We make small two-wheeled classroom robots and sell them to schools from a catalogue. Teachers keep asking for a servo forklift attachment kit that sits on the robot's nose, so that pupils can pick up, carry and stack light things. We expect to sell 3,000 a year for about five years.

It should lift 50 g. Our pallets are 50 mm wide and 30 mm deep, with one opening underneath, 45 mm wide and 5 mm high. Raise them at least 60 mm from the floor and keep them level within 3° all the way, front to back and side to side.

The robot's deck is 16 mm above the floor, or 22 mm on our larger model. It has two M3 threaded holes side by side, 60 mm apart (55 mm on older boards), and its nose is 17 mm ahead of them. Parts on the deck stand up to 10 mm tall. A three-pin servo header of 2.54 mm pitch gives 3.7 to 4.8 V, up to 1 A, and the usual 50 Hz pulses of 0.5 to 2.5 ms.

Please stay under 80 g and 80 mm wide, and no more than 95 mm beyond the nose, or the robot will tip.

Pupils build it indoors with small cross-head screwdrivers, without glue or solder. There must be no sharp edges.

The kit should sell for about 22 euros, so the parts may cost us 9 at most. We have an assembly room with hand presses. Outside, we can call on plastic moulders, 3D printing bureaus, machinists, foundries, sheet-metal shops, wood and acrylic cutters, spring makers and the usual catalogue suppliers.

## Design

**1. What 50 g and 22 mm of deck height ask for**

The payload weighs 0.49 N. The moving fork and its carrier add about 18 g. The larger robot's deck sets the lowest reach, and the small robot's floor sets the start of the 60 mm lift. A pupil will also block the fork, so the structure must take the servo's stall torque.

**2. Keeping the pallet level: two parallelograms**

- A single swinging arm is the simplest lift, but it would tilt the pallet by its whole swing, about 80°.
- A vertical mast keeps it level. For 60 mm of travel plus a 28 mm carriage it needs about 88 mm of guide ahead of the nose. A 180° servo would also need a 38 mm pinion (2 × 60/π).
- Four equal links need only pivots, and the torque doesn't depend on where the pallet sits on the tines.

One pair of links on one side would be cheaper. However, 0.2 mm of end play under a 7 mm screw flange lets a pivot tip by 0.2/7 = 1.6°, and the two pivots in line on each link could use up the allowance. So there is a pair on each side, 40 mm apart over the carriage's ears.

**3. Links of 52 mm, between two limits**

The tines run 2.5 mm above the floor. On the small robot that puts the links 35.2° down, and on the larger one 43.8° down. They rise to 45°.

- Lift: 52 × (sin 45° + sin 35.2°) = 66.7 mm.
- With 45 mm links, the larger robot would need 53° down, past the 50° at which the links come close to the baseplate.
- With 60 mm links, the torque would reach the servo's continuous rating.

The upper pivots are 18 mm above the lower ones. At 45° up, that leaves 0.4 mm between an upper link's rear eye and the bend of the link below.

**4. One micro servo, without an outer bearing**

- Needed with level links: (0.050 + 0.018) × 9.81 × 0.052 = 0.035 N m. The links' weight and friction bring this to an estimated 0.043 N m.
- Given: 0.05 N m continuous and 0.18 N m at stall on 4.8 V, for 12 g and 0.8 A.

A standard-size servo of some 40 g would take the kit past 80 g. The metal-geared micro type turns the lower left link directly through its disc horn. The right side and both upper links follow.

**5. Cranked links to clear the wings**

The baseplate's wings begin 9.5 mm ahead of the servo axis, with their top 11.3 mm below it. At 50° down, a straight 6 mm link would reach 9.5 tan 50° + 3/cos 50° = 16 mm below the axis there, and hit. The rear 13 mm of each link therefore slopes up by 17°, which clears the edge by about 0.5 mm.

**6. Pivots that pupils can tighten hard**

A screw used as a pivot either binds or works loose. Here a 4 mm post is pressed into the sheet and a 3.8 mm bush turns on it. The screw clamps on the post's end, so a tight screw still leaves 0.2 mm of end play. A turned brass bush does this slow, light work, and the cost target rules out seven ball bearings per kit.

The play shows at the fork. Four pivots, each shifting 0.095 mm, over 18 mm give 0.021 rad, or 1.2° of dip with level links. At 45° up the links lie only 18 × cos 45° = 12.7 mm apart, which makes it 1.7°.

**7. Two bent sheets round the servo**

The front ear screw lies behind the left cheek, so a one-piece bracket would block the screwdriver. The baseplate carries the left cheek. A separate servo base carries the servo's tabs and the right cheek. Two dowels line up the pivots on both sides, because the screws' clearance holes would let them shift.

The axis is 12.8 mm above the baseplate's underside. The 19.5 mm horn then turns 1.55 mm above the plate, and the base screws end 1.7 mm below the servo.

**8. Standing on two holes**

Standoffs 15 mm long hold the baseplate over the deck's parts, with 12.8 mm free under the screw heads. Slots in the wings take spacings from 53 to 62 mm. The payload hangs 86 mm ahead of the standoffs: 0.49 × 86 = 42 N mm, and the kit's own weight adds about half as much again. On two M3 studs with 2.35 mm undercuts, that is about 25 MPa. If the tips are blocked with the links 45° up, stall puts 0.18/(0.052 × cos 45°) = 4.9 N on them and makes it about 170 MPa. That calls for hard-drawn brass and is to be tested.

**9. A fork for a 5 mm opening**

Three tines span 39.4 mm. They are 1.5 mm thick, so their tops run 4 mm above the floor. Five rows of holes let the fork be hung higher. Six windows save about 1.4 g at the far end of the links.

**10. Sheet at 3,000 a year**

All sheet is 1.5 mm aluminium 5052-H32, with inside bends of 1.5 mm. Moulds for each piece would weigh on a 9 euro kit, while laser cutting and a press brake need no special dies. The passive link is the exception: it is flat, and 9,000 a year for five years can carry a simple stamping tool.

**Making**

- Baseplate, servo base, carriage: laser-cut and bent, with holes that must line up made in a jig afterwards.
- Fork: laser-cut, all tines bent in one stroke.
- Driven link: laser-cut, with its eye reamed and horn holes drilled in one jig, which sets its length.
- Passive links: all holes pierced at one station, then blanked.
- Bushes: turned from brass C360 and nickel-plated.
- Sheet parts: tumbled, then anodised black.
- Bought: servo with horn, posts, clinch nuts, dowels, standoffs and screws. Fifteen of the screws are the same M3 × 5.

**Assembly**

1. In the maker's assembly room, press posts, nuts and dowels into the sheet, and bushes into the links.
2. Screw the servo to its base. Slide the base in from behind, lower it onto the dowels and screw it down from below.
3. Command the middle position and fit the horn. With 21 spline teeth and four holes, one combination comes within about 2° of level.
4. Screw on the driven link, then hang the carriage on it.
5. Fit the three passive links, then the fork.
6. Turn the standoffs into the deck by hand, and screw the baseplate on.
7. Plug in the lead. It stays coiled behind the servo and crosses no joint. Set the travel limits in the robot's program.

To change the servo, take the kit off the deck, then remove the driven link, the horn, both right links and the servo base.

**Check against the brief**

- 50 g: met by calculation, 0.043 of 0.05 N m at the worst angle. The friction is to be tested.
- Pallet opening 45 × 5 mm: met as drawn, 39.4 mm wide and 4 mm high. The 1 mm left above the tines allows the servo 1/(52 × cos 35.2°) = 1.3° of error, which is to be tested.
- Lift of 60 mm: met, about 64 mm for the pallet. The fork rises 66.7 mm, less 1 mm before it touches and up to 2 mm of sag.
- Level within 3°: to be tested. Estimated at up to 1.7° each way on nominal posts. The thinnest posts sold have 0.32 mm of play instead of 0.19 mm, which could bring it to about 3°. Before release, thin posts must be sorted out or given bushes reamed to suit.
- Deck at 16 and 22 mm: met, at 35.2° and 43.8° down.
- Holes 55 and 60 mm apart: met, the slots take 53 to 62 mm.
- Deck parts 10 mm tall: met, 12.8 mm free.
- Header: met, 0.8 A at stall on 4.8 V. At 3.7 V the stall torque is still about 0.18 × 3.7/4.8 = 0.14 N m. The pulses turn the servo 180°, and the links need 89° at most.
- Under 80 g: met, about 70 g.
- Under 80 mm wide: met, 70 mm over the wings and about 74 mm with the coiled lead.
- Within 95 mm of the nose: met, 84 mm.
- Screwdrivers only: met, with the standoffs turned by hand.
- No sharp edges: tumbled, to be checked by hand.
- 9 euros: not costed, and open until every part is quoted at 3,000 kits a year. The single servo, plain bushes, common screw and sheet without bending dies serve it.

**Trade-offs and open points**

- The servo's shaft carries the driven link alone. A 5 N side push on that link by itself could put an estimated 500 MPa into the servo's inner pin. This stays open: the supplier must state the pin's strength, and if it falls short, an outer bearing must be added.
- Play may lower the right tine's tip by about 2 mm, which leaves only 0.5 mm above the floor. On the thinnest posts the tip could touch, and the program's lower limit must then be raised a little.
- There is no end stop. On the small robot, the tines touch the floor at 38.7° down if the program's limit is wrong, and the servo stalls far above its continuous rating. Still to settle: limits that pupils can't pass, and how long the servo may stall.
- There is no brake. With the power off, only gear friction can hold the load. Whether it does isn't shown: the torque that turns the gears back has to be measured.
- The servo base's tabs depend on the heights of the servo and horn, so a sample must be measured before cutting.

design.py (build123d, millimetres) builds the pieces and their assembly, and ends with product, the parts list, where each made piece names the folder of its shop programs. Its other words: bodies: what moves as one, the first standing still; joins: how the copies of a body hold; joints: a tree, each at 0 in the pose drawn; loops: pins that close a linkage; couples: gears, screws, belts and cables; cables: drawn only; order: each copy with the way it comes from, and how far; show: about six seconds of the product at work; stands: false if it is held, hung or bolted down; mounted: what a wall, door or bench holds; part_of: the larger machine; carries: the load of its use; yearly: how many are made in a year; spec: the ratings, loads, sizes and flows of such a product; drives: what moves each axis; tools: tool points with their payload; tolerances: datums, sizes and fits that matter, by piece. Part 1 of 2:

FILE: design.py
"""Servo forklift attachment for a small classroom robot.

A micro servo turns one of four parallel links, which lift a carriage with a three-tined fork and keep it level.
The tines point to -x. Left (-y) and right (+y) are as the host robot sees them.
"""
from math import acos, asin, cos, degrees, radians, sin, tan

from build123d import *


# ---- Sheet and screws
T = 1.5  # all sheet
BEND_R = 1.5  # inside radius, the least for 5052-H32
BEND = BEND_R + T  # from a sheet's outer face to the start of its bend
M3, M3_PITCH, M3_HOLE, M3_CLOSE = 3, 0.5, 3.3, 3.1
M25, M25_PITCH = 2.5, 0.45
M2, M2_PITCH = 2, 0.4
SCREW_L, HORN_SCREW_L = 5, 6  # the kit's M3 and M2.5 screws
SCREW_HEAD, EAR_SCREW_HEAD, HORN_SCREW_HEAD = (5.5, 2.2), (4.3, 1.5), (3.5, 1.3)  # diameter and height
SCREW_FLANGE = (7, 0.6)
LEAD_IN = 0.3  # chamfer at the mouth of a bore
PRESS_HOLE = 4.2  # takes the shank of an M3 broaching standoff or self-clinching nut
POST_D, POST_L, POST_SHANK = 5.56, 4, 1.4  # broaching standoff KFE-M3-4, threaded right through: each pivot's pin
KNURL_GRIP = 0.08  # the straight knurls of posts and bushes cut into the sheet, and are drawn as this plain interference
NUT_D, NUT_H, NUT_SHANK = 6.3, 1.5, 0.9  # self-clinching nut M3, for the fork's and the base's screws
DOWEL_D, DOWEL_L, DOWEL_EDGE = 2.5, 6, 0.3  # ISO 2338
DOWEL_SEAT, DOWEL_HOLE = 2.48, 2.6  # reamed: tight in the baseplate, a slip fit in the servo base

# ---- Linkage
LINK_L = 52  # between the eyes
PIVOT_RISE = 18  # from the lower to the upper pivots
HALF_W = 20  # to the outer faces of the cheeks and of the carriage's ears
LUG_R = 5  # sheet round each pivot
POSE = -3  # the links' slope as drawn; up is positive
LOWEST, HIGHEST = -50, 45  # the links' slope at the ends of the linkage's stroke, a little before they meet; on level ground it ends at PICK_UP

# ---- Heights, from the tips of the standoffs' studs
STANDOFF_L, STANDOFF_AF, STANDOFF_STUD, STANDOFF_DEPTH = 15, 5.5, 6, 6  # the kit's two M3 standoffs, with their screws, fitted as on the host
HOST_DECK = STANDOFF_STUD  # the top of the host's board; its nose lies 17 ahead of the standoffs, and 12 behind the lowered links
HOST_FLOOR = HOST_DECK - 16  # the floor that the host runs on, with its 43 mm wheels
BASE_Z = HOST_DECK + STANDOFF_L  # the baseplate's underside
AXIS_H = 12.8  # the servo's axis above that
AXIS_Z = BASE_Z + AXIS_H

# ---- Cheeks; x is taken from the servo's axis
FRONT_X = -23.5
CHEEK_SLOPE = 40
CHEEK_KNEE_R = 2
HORN_ROOM_R = 12  # the left cheek is cut away round the horn
CHEEK_SLOT_W, CHEEK_SLOT_L = 2.5, 17  # between centres
CHEEK_SLOT_X, CHEEK_SLOT_Z, CHEEK_SLOT_STEP = -13, 7.5, 7.5

# ---- Baseplate
REAR_X = 12
WING_FRONT_X, WING_ROOT_Y = -9.5, 22.2
WING_TIP_X, WING_TIP_Y, WING_CORNER = 5.4, 35, 2.5
NOTCH_W, NOTCH_DEPTH, NOTCH_R = 8, 5.5, 2.5
SPARE_X, SPARE_Y = -20.7, 8.2  # spare holes by the front edge
SLOT_W = 3.4
FRONT_SLOT_X, SLOT_PITCH = -11, 6.4
FRONT_SLOT_Y = (-9, 2.5)  # its right end lies under the servo base
SLOT_INNER_Y = (5, 13.5)  # inner ends of the paired slots
SLOT_OUTER_Y = (19, 24)
MOUNT_X, MOUNT_Y = FRONT_SLOT_X + 3 * SLOT_PITCH, 30  # the standoffs
MOUNT_SLOT_Y = (26.5, 31)  # the right wing mirrors the left
BASE_SCREW_Y = 8.2  # two screws from below, in round holes, hold the servo base down
BASE_SCREW_X = (FRONT_SLOT_X, FRONT_SLOT_X + 2 * SLOT_PITCH)
DOWELS = ((-12, 13.5), (8, 12))  # they locate it, and with it the servo's axis and the right pivots against the upper left one

# ---- Servo base
TAB_GAP, TAB_W, TAB_TOP, TAB_R = 23.6, 6.2, 6.2, 2
RELIEF, CORNER_R = 1.5, 1  # beside the bends, and on small corners

# ---- Links
SHANK_W, EYE_D = 6, 11
EYE_BORE = 7.8
CRANK_L, CRANK_ANGLE = 13, 17  # the rear end slopes up from its eye
LINK_HOLE_PITCH = 10.4
NECK_R = 0.8
BOSS_D, BOSS_HOLE = 9.6, 5  # round the horn's centre screw

# ---- Pivot bush: its knurl is pressed into the eye, and it turns on the post; the pivot screw is tight on the post's end and only keeps it on
BUSH_BORE = 5.75  # reamed; plated and pressed in, it still turns on the thickest post that is sold
BUSH_PLAY = 0.2  # end play between sheet and screw: the bush stays free on the shortest post that is sold
BUSH_FLANGE_D, BUSH_FLANGE = 9.5, 1
BUSH_PILOT_D, BUSH_PILOT = EYE_BORE - 0.1, 0.5  # leads the bush into the eye, and stands proud of it as a thrust face
BUSH_COLLAR_D, BUSH_LEAD_IN = 7.4, 0.2
BUSH_L = POST_L - BUSH_PLAY
BUSH_COLLAR = BUSH_L - BUSH_FLANGE - T - BUSH_PILOT
LINK_Y = HALF_W + BUSH_PLAY / 2 + BUSH_COLLAR + BUSH_FLANGE  # inner face of the passive links
DRIVEN_Y = HALF_W + BUSH_PLAY / 2 + BUSH_PILOT

# ---- Carriage and fork; x and z are taken from the lower front pivot
FACE_X = -8  # the carriage's front face
FORK_SCREW_Y, FORK_SCREW_Z = 8, 17
FACE_SLOT_L, FACE_SLOT_W = 26, 4.4  # its ends lie behind the fork
FACE_NOTCH_W, FACE_NOTCH_DEPTH = 22, 2.5  # likewise
FACE_HOLE_Z = (FORK_SCREW_Z, PIVOT_RISE - FORK_SCREW_Z)  # spare holes on the centre line
FORK_W, FORK_TOP, FORK_BOTTOM, FORK_R = 45, 16.3, -6.8, 4.5
FORK_LUG_R = 4
FORK_HOLES, FORK_HOLE_PITCH = 5, 5
WINDOW_W, WINDOW_H, WINDOW_R, WINDOW_PITCH = 7.5, 8, 1.5, 10
TINES, TINE_PITCH, TINE_W, TINE_L = 3, 16, 7.4, 32
TINE_Z = -11.3  # underside
TINE_POINT, TINE_TIP_R, TINE_SHOULDER_R = 4.2, 0.8, 4
TINE_GAP = 2.5  # under the tines as they run in beneath a load, with room for their droop in the pivots' play
# The links' slope for a load on the host's floor, which is the lower limit in its program, and for one on a stack as high as the studs' tips.
# The linkage goes lower, for a taller host or a fork that is hung higher.
PICK_UP, ON_STACK = [round(degrees(asin((z + TINE_GAP - TINE_Z - AXIS_Z) / LINK_L)), 1) for z in (HOST_FLOOR, 0)]

# ---- Horn, the metal disc that is sold with the servo, on its 21-tooth spline
HORN_D, HORN_PCD, HORN_HOLES = 19.5, 14, 4
HORN_T, HORN_HUB_D, HORN_L = 2.5, 7.5, 5.5
HORN_WEB, HORN_BORE = 2.5, 2.2
HORN_EDGE, HORN_SINK_D = 0.3, 3.4
SPLINE_D, SPLINE_ROOT_D, SPLINE_TEETH, SPLINE_PLAY = 4.8, 4.3, 21, 0.04

# ---- Servo, a bought unit whose clear case shows its works; z runs along its shaft from the ears' underside
CASE_L, CASE_W, CASE_R, CASE_WALL = 23, 12.2, 1, 0.9
CASE_X = -5.5  # the case's middle
CASE_TOP, CASE_SEAM, CASE_BOTTOM, SEAM = 7.2, -11.2, -16.7, 0.15
EARS_L, EAR_T, EAR_PITCH = 32.5, 2.5, 28
EAR_HOLE, EAR_SLIT = 2.6, 1.1  # for the kit's M2.5 screws
EJECTOR_D, EJECTOR_PITCH = 1.8, 7.6  # round mould marks on the ears
TOWER_D, TOWER_TOP, TURRET_D, TOWER_ROOF = 11.6, 12.2, 5.8, 1.5
COLLAR_D, COLLAR_TOP = 8.5, 13.7  # this metal-geared type has a collar on its tower, round the output's bush
SHAFT_TOP = 17  # the spline's end, 3 higher than on a servo without that collar
DECK = 1
TIE_D, TIE_THREAD, TIE_L, TIE_HEAD_D, TIE_HEAD, TIE_BOSS_D = 1.2, 0.25, 19, 2.2, 0.8, 2.2  # the four long screws
TIE_PITCH, TIE_RECESS = (20.6, 9.8), 1.4
MOTOR_D, MOTOR_FLATS, MOTOR_L, MOTOR_CAP = 10, 8, 10.5, 1.5
MOTOR_BOSS_D, MOTOR_SHAFT_D = 4, 1
TAG_W, TAG_T, TAG_PITCH = 1.5, 0.3, 6.4  # the motor's solder tags
POT_X, POT_L, POT_H, WIPER_D, WIPER_H = -1, 10, 4.5, 7, 2.5
POT_LUG_L, POT_LUG_H, POT_WINDOW = 4, 1.2, 0.2  # its two lugs catch in windows of the case, so much larger
POT_CORNER, POT_LEG_PITCH, POT_WIRE_D = 1.2, 2, 0.6
BOARD_X, BOARD_L, BOARD_W, BOARD_T, BOARD_CORNER = -6, 19, 9, 0.8, 1.5
CHIP, CHIP_LEG, CHIP_PITCH = (4.9, 3.9, 1.5), (0.4, 6, 0.4), 1.27  # SOIC-8
PIN_D, SHAFT_D, SHAFT_FLAT, GEAR_PLAY = 1.2, 1.4, 1.1, 0.04
SHAFT_SEAT, SHAFT_KEY = 2.5, 2  # the potentiometer's shaft in the output gear: round, then between flats
BEARING_D, BEARING_L = 6.5, COLLAR_TOP - TOWER_TOP + TOWER_ROOF
STAGES = ((0.2, 9, 49), (0.25, 9, 39), (0.3, 8, 32), (0.4, 8, 22))  # module, pinion's and wheel's teeth: 260 to 1
SHIFT, BACKLASH, PRESSURE_ANGLE = 0.45, 0.04, 20
HUB_D, PINION_OVER = 1.9, 0.2  # a pinion stands a little past its wheel
WHEEL_Z = ((0.5, 1.4), (2, 3.1), (4.3, 5.8), (7.4, 10.6))  # each stage's wheel, from and to
PIN_X = -STAGES[1][0] * sum(STAGES[1][1:]) / 2
MOTOR_X = PIN_X - STAGES[0][0] * sum(STAGES[0][1:]) / 2
BOARD_Z = -DECK - MOTOR_L - MOTOR_CAP  # its top
OUTPUT_FOOT = WHEEL_Z[2][1] + PINION_OVER + GEAR_PLAY
TAB_Y = SHAFT_TOP + HORN_WEB - DRIVEN_Y  # the servo base's tabs, which the ears lie on, are bent where the servo's and the horn's heights put them
HORN_ANGLE = CRANK_ANGLE + POSE

# ---- Lead: three wires side by side, coiled loosely behind the servo; places are taken from the servo's axis
WIRE_D = 1.2
LEAD_Y = TAB_Y - BOARD_Z - WIRE_D / 2
LEAD_COILS = [
    (14, 14, 0), (18.5, 17.5, 0.5), (19.5, 21.5, 1.5), (16.5, 25, 2.5), (11.5, 24, 3), (8.5, 18.5, 3.5), (10, 13, 4), (14.5, 11.5, 4.5),
    (18.5, 13, 5.5), (20.5, 17.5, 6), (19, 22, 6), (14.5, 25, 6.5), (9.5, 24, 7.5), (8, 20.5, 9.5), (10.5, 16, 14), (16.5, 16, 15),
    (20, 19.5, 12.5), (18, 23.5, 9.5), (13, 25.5, 9.5), (9.5, 27, 12.5), (9, 28.5, 17), (12, 29.5, 19.5), (17, 30, 19.5), (21, 29.5, 16),
    (21.5, 28.5, 12), (18.5, 28, 8.5), (14, 29, 7.5), (10, 30.5, 8), (8, 33.5, 10), (9, 36, 12.5), (12, 37, 13.5), (15.5, 36.5, 12.5),
    (18.5, 34.5, 10), (19, 32, 6.5), (19, 29.5, 2), (18.5, 26.5, -2.5)]
SOCKET_PITCH, SOCKET_L, SOCKET_T = 2.54, 14, 2.6  # three-way servo socket for a 2.54 mm pin header
CONTACT, CONTACT_Z, CONTACT_BORE = (1.8, 1.6, 11), 1, 0.64  # crimp contacts for 0.64 square pins, seen in the socket's windows
SOCKET_X, SOCKET_Y, SOCKET_Z = 18, 25, HOST_DECK + 2.5  # on the host's header

UP = (Align.CENTER, Align.CENTER, Align.MIN)
DOWN = (Align.CENTER, Align.CENTER, Align.MAX)


# ---------------------------------------------------------------- sketches that several pieces use

def outline(corners):
    """A flat shape through corners (x, y) or (x, y, radius)."""
    with BuildSketch() as shape:
        Polygon(*[c[:2] for c in corners], align=None)
        for x, y, radius in (c for c in corners if len(c) == 3):
            fillet(shape.vertices().sort_by_distance((x, y, 0))[0], radius)
    return shape.sketch


def add_bend(start, along, outward, length):
    """Adds a quarter bend whose axis runs from start; it fills the quadrant that begins at outward and turns about along."""
    with BuildSketch() as section:
        Circle(BEND)
        Circle(BEND_R, mode=Mode.SUBTRACT)
        Rectangle(BEND, BEND, align=Align.MIN, mode=Mode.INTERSECT)
    extrude(Plane(start, x_dir=outward, z_dir=along) * section.sketch, length, dir=along)


def cheek_slope(x):
    """Height above the servo's axis of the cheeks' sloping edge, which touches the upper lug."""
    return PIVOT_RISE + LUG_R / cos(radians(CHEEK_SLOPE)) + x * tan(radians(CHEEK_SLOPE))


def spline_outline(play, turn):
    step = 180 / SPLINE_TEETH
    radii = ((SPLINE_D + play) / 2, (SPLINE_ROOT_D + play) / 2)
    return [polar(radii[k % 2], turn + k * step) for k in range(2 * SPLINE_TEETH)]


def polar(radius, angle):
    return radius * cos(radians(angle)), radius * sin(radians(angle))


# ---------------------------------------------------------------- baseplate

def baseplate_floor():
    edge = HALF_W - BEND
    wing = [(WING_FRONT_X, WING_ROOT_Y), (WING_TIP_X, WING_TIP_Y), (REAR_X - WING_CORNER, WING_TIP_Y), (REAR_X, WING_TIP_Y - WING_CORNER)]
    wing = [(x, y, CORNER_R) for x, y in wing]
    notch = [(FRONT_X + NOTCH_DEPTH, NOTCH_W / 2, NOTCH_R), (FRONT_X, NOTCH_W / 2, NOTCH_R)]
    relief = [(-HORN_ROOM_R, -edge), (-HORN_ROOM_R, RELIEF - edge, CORNER_R), (WING_FRONT_X, RELIEF - edge, CORNER_R)]
    left = lambda corners: [(x, -y, r) for x, y, r in corners]
    with BuildSketch() as floor:
        add(outline([(FRONT_X, -edge), *relief, *left(wing), *wing[::-1], (WING_FRONT_X, edge, CORNER_R), (FRONT_X, edge, CORNER_R), *notch[::-1], *left(notch)]))
        with Locations((SPARE_X, SPARE_Y), (SPARE_X, -SPARE_Y), *[(x, BASE_SCREW_Y) for x in BASE_SCREW_X]):
            Circle(M3_HOLE / 2, mode=Mode.SUBTRACT)
        slots = [(FRONT_SLOT_X, *FRONT_SLOT_Y)]
        for side in (1, -1):
            slots += [(FRONT_SLOT_X + k * SLOT_PITCH, side * inner, side * outer) for k, (inner, outer) in enumerate(zip(SLOT_INNER_Y, SLOT_OUTER_Y), 1)]
            slots += [(MOUNT_X, side * MOUNT_SLOT_Y[0], side * MOUNT_SLOT_Y[1])]
        for x, y0, y1 in slots:
            with Locations((x, (y0 + y1) / 2)):
                SlotCenterToCenter(abs(y1 - y0), SLOT_W, rotation=90, mode=Mode.SUBTRACT)
    return floor.sketch


def left_cheek():
    """About the servo's axis."""
    foot, under = BEND - AXIS_H, PIVOT_RISE - LUG_R
    return outline([(FRONT_X, foot), (-HORN_ROOM_R, foot), (-HORN_ROOM_R, under, HORN_ROOM_R), (LUG_R, under, LUG_R - 0.5),
                    (LUG_R, cheek_slope(LUG_R), LUG_R), (FRONT_X, cheek_slope(FRONT_X), CHEEK_KNEE_R)])


def make_baseplate():
    floor, cheek = baseplate_floor(), left_cheek()
    outside = Plane((0, -HALF_W, AXIS_H), x_dir=(1, 0, 0), z_dir=(0, -1, 0))
    with BuildPart() as plate:
        extrude(floor, T, dir=(0, 0, 1))
        add_bend((FRONT_X, BEND - HALF_W, BEND), (1, 0, 0), (0, -1, 0), -HORN_ROOM_R - FRONT_X)
        extrude(outside * cheek, T, dir=(0, 1, 0))
        with Locations(outside * Pos(0, PIVOT_RISE)):
            Hole(PRESS_HOLE / 2, T)
        with Locations(*[(x, y, T) for x, y in DOWELS]):
            Hole(DOWEL_SEAT / 2, T)
    return plate.part


# ---------------------------------------------------------------- servo base

TAB_SPANS = [(FRONT_X, CASE_X - TAB_GAP / 2), (CASE_X + TAB_GAP / 2, CASE_X + TAB_GAP / 2 + TAB_W)]
EAR_X = [CASE_X - EAR_PITCH / 2, CASE_X + EAR_PITCH / 2]
SEAT_H = AXIS_H - T  # the servo's axis above the servo base's underside


def servo_base_floor():
    near, far = TAB_Y + BEND, HALF_W - BEND
    (_, gap_front), (gap_rear, rear) = TAB_SPANS
    between_tabs = [(gap_front, near), (gap_front, near + RELIEF, CORNER_R), (gap_rear, near + RELIEF, CORNER_R), (gap_rear, near)]
    behind = [(rear, near), (rear, far - RELIEF, TAB_R), (LUG_R, far - RELIEF, CORNER_R), (LUG_R, far)]
    with BuildSketch() as floor:
        add(outline([(FRONT_X, near), *between_tabs, *behind, (FRONT_X, far)]))
        with Locations((SPARE_X, SPARE_Y)):
            Circle(M3_HOLE / 2, mode=Mode.SUBTRACT)
    return floor.sketch


def right_cheek():
    """About the servo's axis."""
    foot = BEND - SEAT_H
    with BuildSketch() as cheek:
        add(outline([(FRONT_X, foot), (LUG_R, foot), (LUG_R, cheek_slope(LUG_R), LUG_R), (FRONT_X, cheek_slope(FRONT_X), CHEEK_KNEE_R)]))
        with Locations((CHEEK_SLOT_X, CHEEK_SLOT_Z), (CHEEK_SLOT_X, CHEEK_SLOT_Z - CHEEK_SLOT_STEP)):
            SlotCenterToCenter(CHEEK_SLOT_L, CHEEK_SLOT_W, rotation=CHEEK_SLOPE, mode=Mode.SUBTRACT)
    return cheek.sketch


def servo_tabs():
    """About the servo's axis."""
    foot = BEND - SEAT_H
    with BuildSketch() as tabs:
        for x0, x1 in TAB_SPANS:
            add(outline([(x0, foot), (x1, foot), (x1, TAB_TOP, TAB_R), (x0, TAB_TOP, TAB_R)]))
    return tabs.sketch


def make_servo_base():
    floor, cheek, tabs = servo_base_floor(), right_cheek(), servo_tabs()
    inside = Plane((0, HALF_W - T, SEAT_H), x_dir=(1, 0, 0), z_dir=(0, -1, 0))
    seat = Plane((0, TAB_Y, SEAT_H), x_dir=(1, 0, 0), z_dir=(0, -1, 0))
    with BuildPart() as base:
        extrude(floor, T, dir=(0, 0, 1))
        add_bend((FRONT_X, HALF_W - BEND, BEND), (1, 0, 0), (0, 0, -1), LUG_R - FRONT_X)
        extrude(inside * cheek, T, dir=(0, 1, 0))
        for x0, x1 in TAB_SPANS:
            add_bend((x0, TAB_Y + BEND, BEND), (1, 0, 0), (0, -1, 0), x1 - x0)
        extrude(seat * tabs, T, dir=(0, 1, 0))
        with Locations(inside, inside * Pos(0, PIVOT_RISE)):
            Hole(PRESS_HOLE / 2, T)
        with Locations(*[seat * Pos(x, 0) for x in EAR_X]):  # three threads each, as the tabs have no room for nuts; the plastic ears give first
            Hole(M25 / 2, T)
        with Locations(*[(x, BASE_SCREW_Y, T) for x in BASE_SCREW_X]):
            Hole(PRESS_HOLE / 2, T)
        with Locations(*[(x, y, T) for x, y in DOWELS]):
            Hole(DOWEL_HOLE / 2, T)
    return base.part


# ---------------------------------------------------------------- links

def along_crank(distance):
    """A place on a link's rear end, measured forward from the rear pivot."""
    return Vector(*polar(distance, 180 - CRANK_ANGLE))


FRONT_EYE = Vector(-LINK_L, 0)
LINK_SCREWS = [along_crank(side * HORN_PCD / 2) for side in (1, -1)]


def shank(rear_end, bore):
    """What all four links share: the cranked shank, the front eye and three spare holes."""
    knee = along_crank(CRANK_L)
    with BuildSketch() as bar:
        for start, end in ((rear_end, knee), (knee, FRONT_EYE)):
            SlotCenterPoint((start + end) / 2, end, SHANK_W)
        with Locations(FRONT_EYE):
            Circle(EYE_D / 2)
            Circle(bore / 2, mode=Mode.SUBTRACT)
        with Locations(*[FRONT_EYE + (knee - FRONT_EYE).normalized() * k * LINK_HOLE_PITCH for k in (1, 2, 3)]):
            Circle(M3_HOLE / 2, mode=Mode.SUBTRACT)
    return bar.sketch


def necks(link):
    """The sharp corners where the shank runs into an eye or the boss."""
    rim = link.face().outer_wire().edges()
    eyes = [arc for arc in rim.filter_by(GeomType.CIRCLE) if arc.radius > SHANK_W / 2 + 0.1]
    return [v for side in rim.filter_by(GeomType.LINE) for v in side.vertices() if any(v.distance_to(arc) < 0.001 for arc in eyes)]


def passive_link_blank():
    bar = shank(along_crank(0), EYE_BORE)
    with BuildSketch() as link:
        add(bar)
        Circle(EYE_D / 2)
        Circle(EYE_BORE / 2, mode=Mode.SUBTRACT)
        with Locations(along_crank(LINK_HOLE_PITCH)):
            Circle(M3_HOLE / 2, mode=Mode.SUBTRACT)
        fillet(necks(link.sketch_local), NECK_R)
    return link.sketch


def driven_link_blank(bore=EYE_BORE):
    bar = shank(LINK_SCREWS[1], bore)
    with BuildSketch() as link:
        add(bar)
        Circle(BOSS_D / 2)
        Circle(BOSS_HOLE / 2, mode=Mode.SUBTRACT)
        fillet(necks(link.sketch_local), NECK_R)
    return link.sketch


def make_passive_link():
    blank = passive_link_blank()
    with BuildPart() as link:
        extrude(blank, T, dir=(0, 0, 1))
    return link.part


def make_driven_link():
    blank = driven_link_blank()
    with BuildPart() as link:
        extrude(blank, T, dir=(0, 0, 1))
        with Locations(*[(place.X, place.Y, T) for place in LINK_SCREWS]):  # a close fit, since they set the link's length
            Hole(M3_CLOSE / 2, T)
    return link.part


def make_pivot_bush():
    """Collar on z = 0, then flange, knurled seat of the eye and pilot."""
    with BuildPart() as bush:
        Cylinder(BUSH_COLLAR_D / 2, BUSH_COLLAR, align=UP)
        with Locations((0, 0, BUSH_COLLAR)):
            Cylinder(BUSH_FLANGE_D / 2, BUSH_FLANGE, align=UP)
        with Locations((0, 0, BUSH_COLLAR + BUSH_FLANGE)):
            Cylinder((EYE_BORE + KNURL_GRIP) / 2, T, align=UP)
        with Locations((0, 0, BUSH_L)):
            Cylinder(BUSH_PILOT_D / 2, BUSH_PILOT, align=DOWN)
            Hole(BUSH_BORE / 2)
        chamfer(bush.edges().filter_by(GeomType.CIRCLE).sort_by(SortBy.RADIUS)[:2], BUSH_LEAD_IN)
        chamfer(bush.faces().sort_by(Axis.Z)[-1].outer_wire().edges(), BUSH_LEAD_IN / 2)
    return bush.part


# ---------------------------------------------------------------- carriage and fork

def carriage_face():
    """In y and z."""
    edge, low, high = HALF_W - BEND, -LUG_R, PIVOT_RISE + LUG_R
    notch = [(FACE_NOTCH_W / 2, low + FACE_NOTCH_DEPTH, CORNER_R), (FACE_NOTCH_W / 2, low, CORNER_R)]
    with BuildSketch() as face:
        add(outline([(-edge, low), *[(-y, z, r) for y, z, r in notch[::-1]], *notch, (edge, low), (edge, high), (-edge, high)]))
        with Locations((0, PIVOT_RISE / 2)):
            SlotOverall(FACE_SLOT_L, FACE_SLOT_W, mode=Mode.SUBTRACT)
        with Locations(*[(0, z) for z in FACE_HOLE_Z]):
            Circle(M3_HOLE / 2, mode=Mode.SUBTRACT)
    return face.sketch


def carriage_ear():
    """In x and z."""
    root, low, high = FACE_X + BEND, -LUG_R, PIVOT_RISE + LUG_R
    return outline([(root, low), (LUG_R, low, LUG_R), (LUG_R, high, LUG_R), (root, high)])


def make_carriage():
    face, ear = carriage_face(), carriage_ear()
    back, left = Plane.YZ.offset(FACE_X + T), Plane.XZ.offset(HALF_W)
    with BuildPart() as carriage:
        extrude(back * face, T, dir=(-1, 0, 0))
        add_bend((FACE_X + BEND, BEND - HALF_W, -LUG_R), (0, 0, 1), (-1, 0, 0), PIVOT_RISE + 2 * LUG_R)
        extrude(left * ear, T, dir=(0, 1, 0))
        with Locations(left, left * Pos(0, PIVOT_RISE)):
            Hole(PRESS_HOLE / 2, T)
        mirror(about=Plane.XZ)
        with Locations(*[back * Pos(y, FORK_SCREW_Z) for y in (FORK_SCREW_Y, -FORK_SCREW_Y)]):
            Hole(PRESS_HOLE / 2, T)
    return carriage.part


TINE_Y = [(k - (TINES - 1) / 2) * TINE_PITCH for k in range(TINES)]


def fork_back():
    """In y and z."""
    middle = (FORK_TOP + FORK_BOTTOM) / 2
    with BuildSketch() as back:
        with Locations((0, middle)):
            RectangleRounded(FORK_W, FORK_TOP - FORK_BOTTOM, FORK_R)
        with Locations(*[(y, TINE_Z + BEND) for y in TINE_Y]):
            Rectangle(TINE_W, BEND, align=(Align.CENTER, Align.MIN))
        with Locations((FORK_SCREW_Y, FORK_SCREW_Z), (-FORK_SCREW_Y, FORK_SCREW_Z)):
            Circle(FORK_LUG_R)
            with Locations(*[(0, -k * FORK_HOLE_PITCH) for k in range(FORK_HOLES)]):
                Circle(M3_HOLE / 2, mode=Mode.SUBTRACT)
        with Locations((0, middle)):
            with GridLocations(TINE_PITCH, WINDOW_PITCH, TINES, 2):
                RectangleRounded(WINDOW_W, WINDOW_H, WINDOW_R, mode=Mode.SUBTRACT)
    return back.sketch


def fork_tines():
    """In x and y."""
    root, tip, half = FACE_X - BEND, FACE_X - T - TINE_L, TINE_W / 2
    tine = outline([(root, -half), (root, half), (tip + TINE_POINT, half, TINE_SHOULDER_R), (tip, 0, TINE_TIP_R), (tip + TINE_POINT, -half, TINE_SHOULDER_R)])
    with BuildSketch() as tines:
        with Locations(*[(0, y) for y in TINE_Y]):
            add(tine)
    return tines.sketch


def make_fork():
    back, tines = fork_back(), fork_tines()
    with BuildPart() as fork:
        extrude(Plane.YZ.offset(FACE_X) * back, T, dir=(-1, 0, 0))
        for y in TINE_Y:
            add_bend((FACE_X - BEND, y - TINE_W / 2, TINE_Z + BEND), (0, 1, 0), (1, 0, 0), TINE_W)
        extrude(Plane.XY.offset(TINE_Z) * tines, T, dir=(0, 0, 1))
    return fork.part


# ---------------------------------------------------------------- bought: the servo's horn

def make_horn():
    """The face for the link lies on z = 0, the hub below it."""
    with BuildPart() as horn:
        Cylinder(HORN_D / 2, HORN_T, align=DOWN)
        Cylinder(HORN_HUB_D / 2, HORN_L, align=DOWN)
        rims = [e for e in horn.edges().filter_by(GeomType.CIRCLE) if e.radius > HORN_HUB_D or e.center().Z < -HORN_T - 1]
        chamfer(rims, HORN_EDGE)
        with BuildSketch(Plane.XY.offset(-HORN_L)):
            Polygon(*spline_outline(SPLINE_PLAY, 0), align=None)
        extrude(amount=HORN_L - HORN_WEB, mode=Mode.SUBTRACT)
        with Locations((0, 0, -HORN_L)):  # leads the spline in
            Cone(SPLINE_D / 2 + LEAD_IN, SPLINE_D / 2 + LEAD_IN - 1, 1, align=UP, mode=Mode.SUBTRACT)
        Hole(HORN_BORE / 2)
        with PolarLocations(HORN_PCD / 2, HORN_HOLES):
            CounterSinkHole(M3 / 2, HORN_SINK_D / 2, counter_sink_angle=90)
    return horn.part


# ---------------------------------------------------------------- bought: screws, posts, nuts, dowel, standoff, socket

def cross_screw(d, length, head_d, head_h, flange_d=0, flange_h=0):
    """A pan head screw with a cross recess; the head bears on z = 0."""
    reach = 0.32 * head_d
    with BuildPart() as screw:
        Cylinder(head_d / 2, head_h, align=UP)
        fillet(screw.edges().group_by(Axis.Z)[-1], 0.55 * head_h)
        if flange_d:
            Cylinder(flange_d / 2, flange_h, align=UP)
            fillet(screw.edges().filter_by(GeomType.CIRCLE).sort_by(SortBy.RADIUS)[-2:].sort_by(Axis.Z)[-1], flange_h / 2)
        Cylinder(d / 2, length, align=DOWN)
        chamfer(screw.edges().group_by(Axis.Z)[0], d / 15)
        for plane in (Plane.XZ, Plane.YZ):
            with BuildSketch(plane):
                Polygon((-reach, head_h), (-reach / 3, 0.3 * head_h), (reach / 3, 0.3 * head_h), (reach, head_h), align=None)
            extrude(amount=d / 7, both=True, mode=Mode.SUBTRACT)
        with BuildSketch(Plane.XY.offset(head_h)):
            RegularPolygon(0.8 * reach, 4)
        extrude(amount=-0.6 * head_h, taper=25, mode=Mode.SUBTRACT)
    return screw.part


def make_flange_screw():
    return cross_screw(M3, SCREW_L, *SCREW_HEAD, *SCREW_FLANGE)


def make_ear_screw():
    return cross_screw(M25, SCREW_L, *EAR_SCREW_HEAD)


def make_horn_screw():
    return cross_screw(M2, HORN_SCREW_L, *HORN_SCREW_HEAD)


def make_pivot_post():
    """The barrel stands on z = 0, the sheet's outer face; the shank shows as a ring from inside."""
    with BuildPart() as post:
        Cylinder(POST_D / 2, POST_L, align=UP)
        Cylinder((PRESS_HOLE + KNURL_GRIP) / 2, POST_SHANK, align=DOWN)
        chamfer(post.edges().group_by(Axis.Z)[0] + post.edges().group_by(Axis.Z)[-1], LEAD_IN / 2)
        Hole(M3 / 2)
    return post.part


def make_clinch_nut():
    """The body stands on z = 0, the shank is in the sheet below."""
    with BuildPart() as nut:
        Cylinder(NUT_D / 2, NUT_H, align=UP)
        Cylinder(PRESS_HOLE / 2, NUT_SHANK, align=DOWN)
        Hole(M3 / 2)
    return nut.part


def make_dowel():
    with BuildPart() as dowel:
        Cylinder(DOWEL_D / 2, DOWEL_L, align=UP)
        chamfer(dowel.edges().filter_by(GeomType.CIRCLE), DOWEL_EDGE)
    return dowel.part


def make_standoff():
    undercut = 1.5 * M3_PITCH
    with BuildPart() as standoff:
        Cylinder(0.59 * STANDOFF_AF, STANDOFF_L, align=UP)
        chamfer(standoff.edges().filter_by(GeomType.CIRCLE), 0.08 * STANDOFF_AF)
        with BuildSketch():
            RegularPolygon(STANDOFF_AF / 2, 6, major_radius=False, rotation=30)
        extrude(amount=STANDOFF_L, mode=Mode.INTERSECT)
        with Locations((0, 0, STANDOFF_L)):
            Hole(M3 / 2, STANDOFF_DEPTH)
        Cylinder(M3 / 2 - 0.65 * M3_PITCH, undercut, align=DOWN)
        with Locations((0, 0, -undercut)):
            Cylinder(M3 / 2, STANDOFF_STUD - undercut, align=DOWN)
        chamfer(standoff.edges().group_by(Axis.Z)[0], 0.6 * M3_PITCH)
    return standoff.part


def make_socket():
    """The pins enter at z = 0, the wires at the top; three windows hold the contacts' barbs."""
    with BuildPart() as socket:
        Box(3 * SOCKET_PITCH + 0.2, SOCKET_T, SOCKET_L, align=UP)
        with GridLocations(SOCKET_PITCH, 0, 3, 1):
            Box(1, 1, CONTACT_Z, align=UP, mode=Mode.SUBTRACT)
            with Locations((0, 0, CONTACT_Z)):
                Box(*CONTACT[:2], SOCKET_L, align=UP, mode=Mode.SUBTRACT)
            with Locations((0, -SOCKET_T / 2, 0.3 * SOCKET_L)):
                Box(1.6, SOCKET_T / 2, 2.5, mode=Mode.SUBTRACT)
    return socket.part


def make_contact():
    with BuildPart() as contact:
        Box(*CONTACT, align=UP)
        Box(CONTACT_BORE, CONTACT_BORE, CONTACT[2] / 2, align=UP, mode=Mode.SUBTRACT)
    return contact.part


# ---------------------------------------------------------------- bought: the servo

TIES = [(CASE_X + i * TIE_PITCH[0] / 2, j * TIE_PITCH[1] / 2) for i in (-1, 1) for j in (-1, 1)]
TAGS = [(MOTOR_X, j * TAG_PITCH / 2, BOARD_Z) for j in (-1, 1)]


def case_section(hollow):
    """The case's outline, or the room inside it between the four screw bosses."""
    wall = CASE_WALL if hollow else 0
    with BuildSketch() as section:
        with Locations((CASE_X, 0)):
            RectangleRounded(CASE_L - 2 * wall, CASE_W - 2 * wall, CASE_R - wall / 2)
        if hollow:
            with Locations(*TIES):
                Circle(TIE_BOSS_D / 2, mode=Mode.SUBTRACT)
    return section.sketch


def motor_section(play):
    with BuildSketch() as section:
        with Locations((MOTOR_X, 0)):
            Circle(MOTOR_D / 2 + play)
            Rectangle(MOTOR_FLATS + 2 * play, 2 * MOTOR_D, mode=Mode.INTERSECT)
    return section.sketch


def shaft_flats():
    with BuildSketch() as section:
        Circle(SHAFT_D / 2)
        Rectangle(SHAFT_D, SHAFT_FLAT, mode=Mode.INTERSECT)
    return section.sketch


def make_servo_top_case():
    body, room = case_section(False), case_section(True)
    with BuildPart() as case:
        extrude(body, CASE_TOP)
        fillet(case.edges().group_by(Axis.Z)[-1], CASE_R / 2)
        with BuildSketch(Plane.XY.offset(CASE_TOP - DECK)):
            Circle(TOWER_D / 2)
            with Locations((PIN_X, 0)):
                Circle(TURRET_D / 2)
        extrude(amount=TOWER_TOP - CASE_TOP + DECK)
        Cylinder(COLLAR_D / 2, COLLAR_TOP, align=UP)
        with BuildSketch():
            with Locations((CASE_X, 0)):
                RectangleRounded(EARS_L, CASE_W, CASE_R / 2)
            for x, way in zip(EAR_X, (Align.MAX, Align.MIN)):
                with Locations((x, 0)):
                    Circle(EAR_HOLE / 2, mode=Mode.SUBTRACT)
                    Rectangle(EAR_HOLE, EAR_SLIT, align=(way, Align.CENTER), mode=Mode.SUBTRACT)
        extrude(amount=EAR_T)
        with Locations((CASE_X, 0, EAR_T)):
            with GridLocations(EAR_PITCH, EJECTOR_PITCH, 2, 2):
                Hole(EJECTOR_D / 2, SEAM)
        extrude(room, CASE_TOP - DECK, mode=Mode.SUBTRACT)
        with BuildSketch():
            Circle(TOWER_D / 2 - CASE_WALL)
            with Locations((PIN_X, 0)):
                Circle(TURRET_D / 2 - 0.7)
        extrude(amount=TOWER_TOP - TOWER_ROOF, mode=Mode.SUBTRACT)
        Cylinder(BEARING_D / 2, COLLAR_TOP, align=UP, mode=Mode.SUBTRACT)
        with Locations((PIN_X, 0)):
            Cylinder(PIN_D / 2, TOWER_TOP - DECK / 2, align=UP, mode=Mode.SUBTRACT)
        with Locations(*TIES):
            Cylinder(TIE_D / 2, CASE_TOP - 2 * DECK, align=UP, mode=Mode.SUBTRACT)
    return case.part


def make_servo_middle_case():
    body, room, pocket = case_section(False), case_section(True), motor_section(GEAR_PLAY)
    with BuildPart() as case:
        extrude(body, CASE_SEAM)
        chamfer(case.edges().filter_by(Plane.XY), SEAM)
        extrude(Pos(0, 0, -DECK) * room, CASE_SEAM, mode=Mode.SUBTRACT)
        with Locations((MOTOR_X + MOTOR_FLATS / 2, 0, 0)):  # wall between motor and potentiometer
            Box(CASE_WALL, CASE_W - CASE_WALL, MOTOR_L, align=(Align.MIN, Align.CENTER, Align.MAX))
        extrude(Pos(0, 0, -DECK) * pocket, CASE_SEAM, mode=Mode.SUBTRACT)
        with Locations((POT_X, 0, -DECK)):
            Box(POT_LUG_L + POT_WINDOW, CASE_W, POT_LUG_H + POT_WINDOW, align=DOWN, mode=Mode.SUBTRACT)
        for x, d in ((MOTOR_X, MOTOR_BOSS_D), (PIN_X, PIN_D), (0, SHAFT_D + GEAR_PLAY)):
            with Locations((x, 0)):
                Hole(d / 2, DECK)
        with Locations(*TIES):
            Hole(TIE_D / 2 + GEAR_PLAY)
    return case.part


def make_servo_bottom_cover():
    body, room, pocket = case_section(False), case_section(True), motor_section(GEAR_PLAY)
    depth = CASE_SEAM - CASE_BOTTOM
    with BuildPart() as cover:
        extrude(Pos(0, 0, CASE_BOTTOM) * body, depth)
        fillet(cover.edges().group_by(Axis.Z)[0], CASE_R / 2)
        extrude(Pos(0, 0, CASE_BOTTOM + TIE_RECESS + DECK / 2) * room, depth, mode=Mode.SUBTRACT)
        extrude(Pos(0, 0, BOARD_Z) * pocket, depth, mode=Mode.SUBTRACT)
        with Locations(*[(x, y, CASE_BOTTOM) for x, y in TIES]):
            Box(TIE_HEAD_D + 1, TIE_HEAD_D + 1, TIE_RECESS, align=UP, mode=Mode.SUBTRACT)
            Cylinder(TIE_D / 2 + GEAR_PLAY, depth, align=UP, mode=Mode.SUBTRACT)
        with Locations((CASE_X + CASE_L / 2, 0, BOARD_Z - 0.2)):  # the lead's way out
            Box(3 * CASE_WALL, 3 * WIRE_D + 0.6, depth, align=UP, mode=Mode.SUBTRACT)
    return cover.part


def make_servo_case_screw():
    return cross_screw(TIE_D, TIE_L, TIE_HEAD_D, TIE_HEAD)


def make_servo_motor():
    can = motor_section(0)
    with BuildPart() as motor:
        extrude(Pos(0, 0, -DECK) * can, -MOTOR_L)
        fillet(motor.edges().group_by(Axis.Z)[-1], 0.5)
        with Locations((MOTOR_X, 0, -DECK)):
            Cylinder(MOTOR_BOSS_D / 2, DECK, align=UP)
        with Locations((MOTOR_X, 0, 0)):
            Hole((MOTOR_SHAFT_D + GEAR_PLAY) / 2, MOTOR_L)
    return motor.part


def make_servo_brush_cap():
    can = motor_section(0)
    with BuildPart() as cap:
        extrude(Pos(0, 0, BOARD_Z) * can, MOTOR_CAP)
        with Locations(*TAGS):
            Box(TAG_W, TAG_T, MOTOR_CAP, mode=Mode.SUBTRACT)
    return cap.part


def make_servo_motor_tag():
    """Runs from a brush through the board."""
    with BuildPart() as tag:
        with Locations((0, 0, MOTOR_CAP / 2)):
            Box(TAG_W, TAG_T, MOTOR_CAP / 2 + BOARD_T + TAG_T, align=DOWN)
    return tag.part


def make_servo_potentiometer():
    half = CASE_W / 2 - CASE_WALL
    with BuildPart() as pot:
        with Locations((POT_X, 0, -DECK)):
            Box(POT_L, 2 * half, POT_H, align=DOWN)
        chamfer(pot.edges().filter_by(Axis.Z), POT_CORNER)
        with Locations((POT_X, 0, -DECK)):
            Box(POT_LUG_L, CASE_W - CASE_WALL, POT_LUG_H, align=DOWN)
        with Locations((0, 0, -DECK)):
            Hole((WIPER_D + GEAR_PLAY) / 2, WIPER_H + GEAR_PLAY)
    return pot.part


def make_servo_wiper():
    flats = shaft_flats()
    with BuildPart() as wiper:
        with BuildSketch(Plane.XY.offset(-DECK - GEAR_PLAY / 2)):
            Circle(WIPER_D / 2)
        extrude(amount=-WIPER_H)
        extrude(flats, -DECK - POT_H, mode=Mode.SUBTRACT)
    return wiper.part


def make_servo_board():
    with BuildPart() as board:
        with Locations((BOARD_X, 0, BOARD_Z)):
            Box(BOARD_L, BOARD_W, BOARD_T, align=DOWN)
        chamfer(board.edges().filter_by(Axis.Z), BOARD_CORNER)
        with Locations(*TAGS):
            Box(TAG_W, TAG_T, 2 * BOARD_T, mode=Mode.SUBTRACT)
    return board.part


def make_servo_chip():
    """Position control and motor bridge."""
    with BuildPart() as chip:
        with Locations((POT_X, 0, BOARD_Z)):
            Box(*CHIP, align=UP)
            with GridLocations(CHIP_PITCH, 0, 4, 1):
                Box(*CHIP_LEG, align=UP)
    return chip.part


def teeth(stage, pinion, turn=0):
    """Involute teeth of a stage's pinion or wheel; one points along x, or turn pitches on from there."""
    module, count = STAGES[stage][0], STAGES[stage][1 if pinion else 2]
    shift, pitch, alpha = SHIFT if pinion else -SHIFT, module * count / 2, radians(PRESSURE_ANGLE)
    base, root, tip = pitch * cos(alpha), pitch - module * (1.25 - shift), pitch + module * (shift + (0.8 if pinion else 1))
    involute = lambda a: degrees(tan(a) - a)
    half = lambda r: 90 / count + degrees((module * shift * tan(alpha) - BACKLASH / 4) / pitch) + involute(alpha) - involute(acos(min(base / r, 1)))
    with BuildSketch() as gear:
        with BuildLine():
            for k in range(count):
                at = (k + turn) * 360 / count
                for side in (-1, 1):
                    ThreePointArc(*[polar(r, at + side * half(r)) for r in (root, (root + tip) / 2, tip)])
                Line(polar(tip, at - half(tip)), polar(tip, at + half(tip)))
                Line(polar(root, at + half(root)), polar(root, at + 360 / count - half(root)))
        make_face()
    return gear.sketch


def make_servo_pinion():
    """With the motor's shaft."""
    pinion = teeth(0, True)
    with BuildPart() as gear:
        extrude(Pos(0, 0, WHEEL_Z[0][0] - PINION_OVER) * pinion, WHEEL_Z[0][1], dir=(0, 0, 1))
        with Locations((0, 0, WHEEL_Z[0][0])):
            Cylinder(MOTOR_SHAFT_D / 2, MOTOR_L + WHEEL_Z[0][0] - GEAR_PLAY, align=DOWN)
    return gear.part


def compound_gear(stage, foot, top, shaft_d, turn=0):
    """A stage's wheel with the next stage's pinion on it."""
    wheel, pinion, (low, high) = teeth(stage, False, turn), teeth(stage + 1, True), WHEEL_Z[stage]
    with BuildPart() as gear:
        extrude(Pos(0, 0, low) * wheel, high - low, dir=(0, 0, 1))
        extrude(Pos(0, 0, high) * pinion, top - high, dir=(0, 0, 1))
        with Locations((0, 0, low)):
            Cylinder(HUB_D / 2, low - foot, align=DOWN)
        Hole((shaft_d + GEAR_PLAY) / 2)
    return gear.part


def make_servo_first_gear():
    return compound_gear(0, GEAR_PLAY, WHEEL_Z[1][1] + PINION_OVER, PIN_D)

def make_servo_second_gear():
    return compound_gear(1, GEAR_PLAY, WHEEL_Z[2][1] + PINION_OVER, SHAFT_D)


def make_servo_third_gear():
    return compound_gear(2, WHEEL_Z[1][1] + PINION_OVER + GEAR_PLAY, WHEEL_Z[3][1], PIN_D, turn=0.5)


def make_servo_output():
    """Output gear, journal and spline; it sits on the potentiometer's shaft."""
    wheel, flats, (low, high) = teeth(3, False, 0.5), shaft_flats(), WHEEL_Z[3]
    with BuildPart() as output:
        extrude(Pos(0, 0, low) * wheel, high - low, dir=(0, 0, 1))
        with Locations((0, 0, OUTPUT_FOOT)):
            Cylinder(SPLINE_D / 2, COLLAR_TOP + SEAM - OUTPUT_FOOT, align=UP)
            Cylinder(SHAFT_D / 2, SHAFT_SEAT, align=UP, mode=Mode.SUBTRACT)
        extrude(Pos(0, 0, OUTPUT_FOOT + SHAFT_SEAT) * flats, SHAFT_KEY, mode=Mode.SUBTRACT)
        with BuildSketch(Plane.XY.offset(COLLAR_TOP)):
            Polygon(*spline_outline(0, -HORN_ANGLE), align=None)
        extrude(amount=SHAFT_TOP - COLLAR_TOP)
        with Locations((0, 0, SHAFT_TOP)):
            Hole(M2 / 2, HORN_SCREW_L - 1)
    return output.part


def make_servo_sensor_shaft():
    """The potentiometer's hardened shaft, with flats at both ends: it guides the output's inner end and carries the second gear."""
    foot, top = -DECK - WIPER_H, OUTPUT_FOOT + SHAFT_SEAT + SHAFT_KEY
    with BuildPart() as shaft:
        with Locations((0, 0, foot)):
            Cylinder(SHAFT_D / 2, top - foot, align=UP)
        for z, length in ((foot, WIPER_H), (top - SHAFT_KEY, SHAFT_KEY)):
            with Locations(*[(0, side * (SHAFT_FLAT + SHAFT_D) / 2, z) for side in (1, -1)]):
                Box(SHAFT_D, SHAFT_D, length, align=UP, mode=Mode.SUBTRACT)
    return shaft.part


def make_servo_gear_pin():
    with BuildPart() as pin:
        with Locations((PIN_X, 0, -DECK)):
            Cylinder(PIN_D / 2, TOWER_TOP + DECK / 2, align=UP)
    return pin.part


def make_servo_bearing():
    with BuildPart() as bearing:
        with Locations((0, 0, COLLAR_TOP)):
            Cylinder(BEARING_D / 2, BEARING_L, align=DOWN)
            Hole((SPLINE_D + GEAR_PLAY) / 2)
    return bearing.part


# ---------------------------------------------------------------- places

LEFT, RIGHT, AHEAD, BEHIND, BELOW = Rot(90, 0, 0), Rot(-90, 0, 0), Rot(0, -90, 0), Rot(0, 90, 0), Rot(180, 0, 0)  # where a piece's z points
SLOPE = Rot(0, POSE, 0)
A = Pos(0, 0, AXIS_Z)  # lower rear pivots, on the servo's axis
B = A * Pos(-LINK_L * cos(radians(POSE)), 0, LINK_L * sin(radians(POSE)))  # lower front
C = B * Pos(0, 0, PIVOT_RISE)  # upper front
D = A * Pos(0, 0, PIVOT_RISE)  # upper rear
SERVO = A * Pos(0, TAB_Y, 0) * LEFT
HORN = A * Pos(0, -DRIVEN_Y, 0) * LEFT * Rot(0, 0, -HORN_ANGLE)
PIVOTS = [p * Pos(0, side * HALF_W, 0) * (RIGHT if side > 0 else LEFT) for p, side in ((D, -1), (D, 1), (A, 1), (C, -1), (C, 1), (B, 1), (B, -1))]

if __name__ == "__main__":
    link, bush, screw, ear_screw = make_passive_link(), make_pivot_bush(), make_flange_screw(), make_ear_screw()
    post, nut, standoff, case_screw, tag = make_pivot_post(), make_clinch_nut(), make_standoff(), make_servo_case_screw(), make_servo_motor_tag()
    dowel, contact = make_dowel(), make_contact()
    assembly = Compound(children=[
        Pos(0, 0, BASE_Z) * make_baseplate(),  # Baseplate-1
        Pos(0, 0, BASE_Z + T) * make_servo_base(),  # Servo base-1
        A * Pos(0, -DRIVEN_Y, 0) * SLOPE * LEFT * make_driven_link(),  # Driven link-1
        D * Pos(0, -LINK_Y, 0) * SLOPE * LEFT * link,  # Passive link-1
        D * Pos(0, LINK_Y + T, 0) * SLOPE * LEFT * link,  # Passive link-2
        A * Pos(0, LINK_Y + T, 0) * SLOPE * LEFT * link,  # Passive link-3
        B * make_carriage(),  # Carriage-1
        B * make_fork(),  # Fork-1
        HORN * make_horn(),  # Horn-1
        *[place * Pos(0, 0, BUSH_PLAY / 2) * bush for place in PIVOTS[:-1]],  # Pivot bush
        PIVOTS[-1] * Pos(0, 0, BUSH_PLAY / 2 + BUSH_L) * BELOW * bush,  # Pivot bush-7
        *[place * post for place in PIVOTS],  # Pivot post
        *[place * Pos(0, 0, POST_L) * Rot(0, 0, 35) * screw for place in PIVOTS],  # Pivot screw
        *[B * Pos(FACE_X + T, y, FORK_SCREW_Z) * BEHIND * nut for y in (-FORK_SCREW_Y, FORK_SCREW_Y)],  # Fork nut
        *[Pos(x, BASE_SCREW_Y, BASE_Z + 2 * T) * nut for x in BASE_SCREW_X],  # Base nut
        *[Pos(x, y, BASE_Z) * dowel for x, y in DOWELS],  # Base dowel
        *[HORN * Pos(x, 0, T) * Rot(0, 0, 45) * screw for x in (-HORN_PCD / 2, HORN_PCD / 2)],  # Link screw
        *[B * Pos(FACE_X - T, y, FORK_SCREW_Z) * AHEAD * Rot(0, 0, 45) * screw for y in (-FORK_SCREW_Y, FORK_SCREW_Y)],  # Fork screw
        *[Pos(x, BASE_SCREW_Y, BASE_Z) * BELOW * screw for x in BASE_SCREW_X],  # Base screw
        *[Pos(MOUNT_X, y, BASE_Z + T) * screw for y in (-MOUNT_Y, MOUNT_Y)],  # Mount screw
        *[Pos(MOUNT_X, y, HOST_DECK) * standoff for y in (-MOUNT_Y, MOUNT_Y)],  # Standoff
        *[SERVO * Pos(x, 0, EAR_T) * ear_screw for x in EAR_X],  # Ear screw
        HORN * Rot(0, 0, 45) * make_horn_screw(),  # Horn screw-1
        SERVO * make_servo_top_case(),  # Servo top case-1
        SERVO * make_servo_middle_case(),  # Servo middle case-1
        SERVO * make_servo_bottom_cover(),  # Servo bottom cover-1
        *[SERVO * Pos(x, y, CASE_BOTTOM + TIE_RECESS) * BELOW * case_screw for x, y in TIES],  # Servo case screw
        SERVO * make_servo_motor(),  # Servo motor-1
        SERVO * make_servo_brush_cap(),  # Servo brush cap-1
        *[SERVO * Pos(place) * tag for place in TAGS],  # Servo motor tag
        SERVO * Pos(MOTOR_X, 0, 0) * make_servo_pinion(),  # Servo pinion-1
        SERVO * Pos(PIN_X, 0, 0) * make_servo_first_gear(),  # Servo first gear-1
        SERVO * make_servo_second_gear(),  # Servo second gear-1
        SERVO * Pos(PIN_X, 0, 0) * make_servo_third_gear(),  # Servo third gear-1
        SERVO * make_servo_output(),  # Servo output-1
        SERVO * make_servo_sensor_shaft(),  # Servo sensor shaft-1
        SERVO * make_servo_gear_pin(),  # Servo gear pin-1
        SERVO * make_servo_bearing(),  # Servo bearing-1
        SERVO * make_servo_potentiometer(),  # Servo potentiometer-1
        SERVO * make_servo_wiper(),  # Servo wiper-1
        SERVO * make_servo_board(),  # Servo board-1
        SERVO * make_servo_chip(),  # Servo chip-1
        Pos(SOCKET_X, SOCKET_Y, SOCKET_Z) * make_socket(),  # Lead socket-1
        *[Pos(SOCKET_X + k * SOCKET_PITCH, SOCKET_Y, SOCKET_Z + CONTACT_Z) * contact for k in (-1, 0, 1)],  # Lead contact
    ])


# ---------------------------------------------------------------- product

def at(place):
    return [round(v, 3) for v in place.position]


def male(d, pitch, length):
    return [{"male": True, "d": d, "pitch": pitch, "from": [0, 0, 0], "to": [0, 0, -length]}]


def tapped(d, pitch, start, end):
    return {"male": False, "d": d, "pitch": pitch, "from": list(start), "to": list(end)}


def copies(name, *numbers):
    return [f"{name}-{n}" for n in numbers]


def lead_wire(offset):
    """One wire of the flat lead, from its pad on the servo's board to its contact in the socket."""
    rear, top = CASE_X + CASE_L / 2, SOCKET_Z + SOCKET_L - AXIS_Z
    line = [Vector(p) for p in [(rear - 3, LEAD_Y, 0), (rear + 2, LEAD_Y, 0), *LEAD_COILS, (SOCKET_X, SOCKET_Y, top + 3), (SOCKET_X, SOCKET_Y, top - 2)]]
    first, last = [Vector(0, 0, WIRE_D)] * 2, [Vector(-SOCKET_PITCH, 0, 0)] * 2
    coil_axes = first + [(line[k] - line[k - 2]).cross(line[k + 2] - line[k]).normalized() * WIRE_D for k in range(2, len(line) - 2)] + last
    across = first + [(a + b + c).normalized() * WIRE_D for a, b, c in zip(coil_axes[1:-3], coil_axes[2:], coil_axes[3:])] + last
    points = [p + side * offset + Vector(0, 0, AXIS_Z) for p, side in zip(line, across)]
    ways = [Vector(1, 0, 0)] * 2 + [(b - a).normalized() for a, b in zip(points[1:-3], points[3:-1])] + [Vector(0, 0, -1)] * 2
    return [["frame", [round(v, 2) for v in p], [round(v, 2) for v in way]] for p, way in zip(points, ways)]


def pot_wire(y):
    """From a leg of the potentiometer straight down to the board."""
    return [["frame", at(SERVO * Pos(POT_X - POT_L / 2 + POT_WIRE_D, y, z)), [0, 1, 0]] for z in (-DECK - POT_H, BOARD_Z)]


SHEET = {"material": "aluminium 5052-H32", "finish": "black anodised"}
FLANGE_SCREW = {"bought": "pan washer head screw M3 x 5, cross recess, nickel-plated", "material": "steel", "finish": "nickel", "threads": male(M3, M3_PITCH, SCREW_L)}
SERVO_NAME = f"hobby servo micro 12 g, metal gears, tall output {SHAFT_TOP} over the ears, 180 deg, 4.8 V 0.8 A, 0.18 N m"
SOCKET_NAME = "servo lead socket, 3 contacts, 2.54 mm pitch, 3 A"
BLUE = "#0a20ff clear"
SERVO_PARTS = {  # material, finish, grams: 12 g with the lead
    "Servo top case": ("PC", BLUE, 1.4),
    "Servo middle case": ("PC", BLUE, 1.1),
    "Servo bottom cover": ("PC", BLUE, 0.7),
    "Servo case screw": ("steel", "nickel", 0.18),
    "Servo motor": ("steel", "zinc steel", 3.1),
    "Servo brush cap": ("PA6", "black plastic", 0.2),
    "Servo motor tag": ("brass", "brass", 0.007),
    "Servo pinion": ("steel", "nickel", 0.1),
    "Servo first gear": ("steel", "nickel", 0.5),
    "Servo second gear": ("steel", "nickel", 0.65),
    "Servo third gear": ("steel", "nickel", 0.95),
    "Servo output": ("aluminium", "aluminium", 0.8),
    "Servo sensor shaft": ("hardened steel", "steel", 0.15),
    "Servo gear pin": ("steel", "steel", 0.1),
    "Servo bearing": ("brass", "brass", 0.35),
    "Servo potentiometer": ("PA6", "#35c98a plastic", 0.5),
    "Servo wiper": ("PA6", "black plastic", 0.1),
    "Servo board": ("FR4", "#0d6b3c plastic", 0.3),
    "Servo chip": ("epoxy", "black plastic", 0.07)}
SERVO_THREADS = {
    "Servo output": [tapped(M2, M2_PITCH, (0, 0, SHAFT_TOP), (0, 0, SHAFT_TOP - HORN_SCREW_L + 1))],
    "Servo case screw": male(TIE_D, TIE_THREAD, TIE_L),
    "Servo top case": [tapped(TIE_D, TIE_THREAD, (x, y, 0), (x, y, CASE_TOP - 2 * DECK)) for x, y in TIES]}
SERVO_COPIES = [f"{name}-1" for name in SERVO_PARTS] + copies("Servo case screw", 2, 3, 4) + copies("Servo motor tag", 2)
ACROSS = [0, 1, 0]
PAYLOAD_KG = 0.05
LOAD_POINT = at(B * Pos(FACE_X - T - TINE_L / 2, 0, TINE_Z + T))
RATIOS = [-wheel / pinion for _, pinion, wheel in STAGES]
BUSHES = {link: copies("Pivot bush", *numbers)
          for link, numbers in (("Driven link-1", [7]), ("Passive link-1", [1, 4]), ("Passive link-2", [2, 5]), ("Passive link-3", [3, 6]))}
PRESSED = {"Baseplate-1": ["Pivot post-1", *copies("Base dowel", 1, 2)],
           "Servo base-1": [*copies("Pivot post", 2, 3), *copies("Base nut", 1, 2)],
           "Carriage-1": [*copies("Pivot post", 4, 5, 6, 7), *copies("Fork nut", 1, 2)]}


def bushed(group, link, way):
    """A link gets its bushes before it goes on: each comes in from its flange's side."""
    return {"group": group, "steps": [{"put": [link]}, put(BUSHES[link], way, 6)]}


def put(names, way, travel=12):
    return {"put": names, "from": way, "travel": travel}


FROM_LEFT, FROM_RIGHT, FROM_AHEAD, FROM_BEHIND, FROM_ABOVE, FROM_BELOW = [0, -1, 0], [0, 1, 0], [-1, 0, 0], [1, 0, 0], [0, 0, 1], [0, 0, -1]

product = {
    "name": "Servo forklift attachment",
    "yearly": 3000,
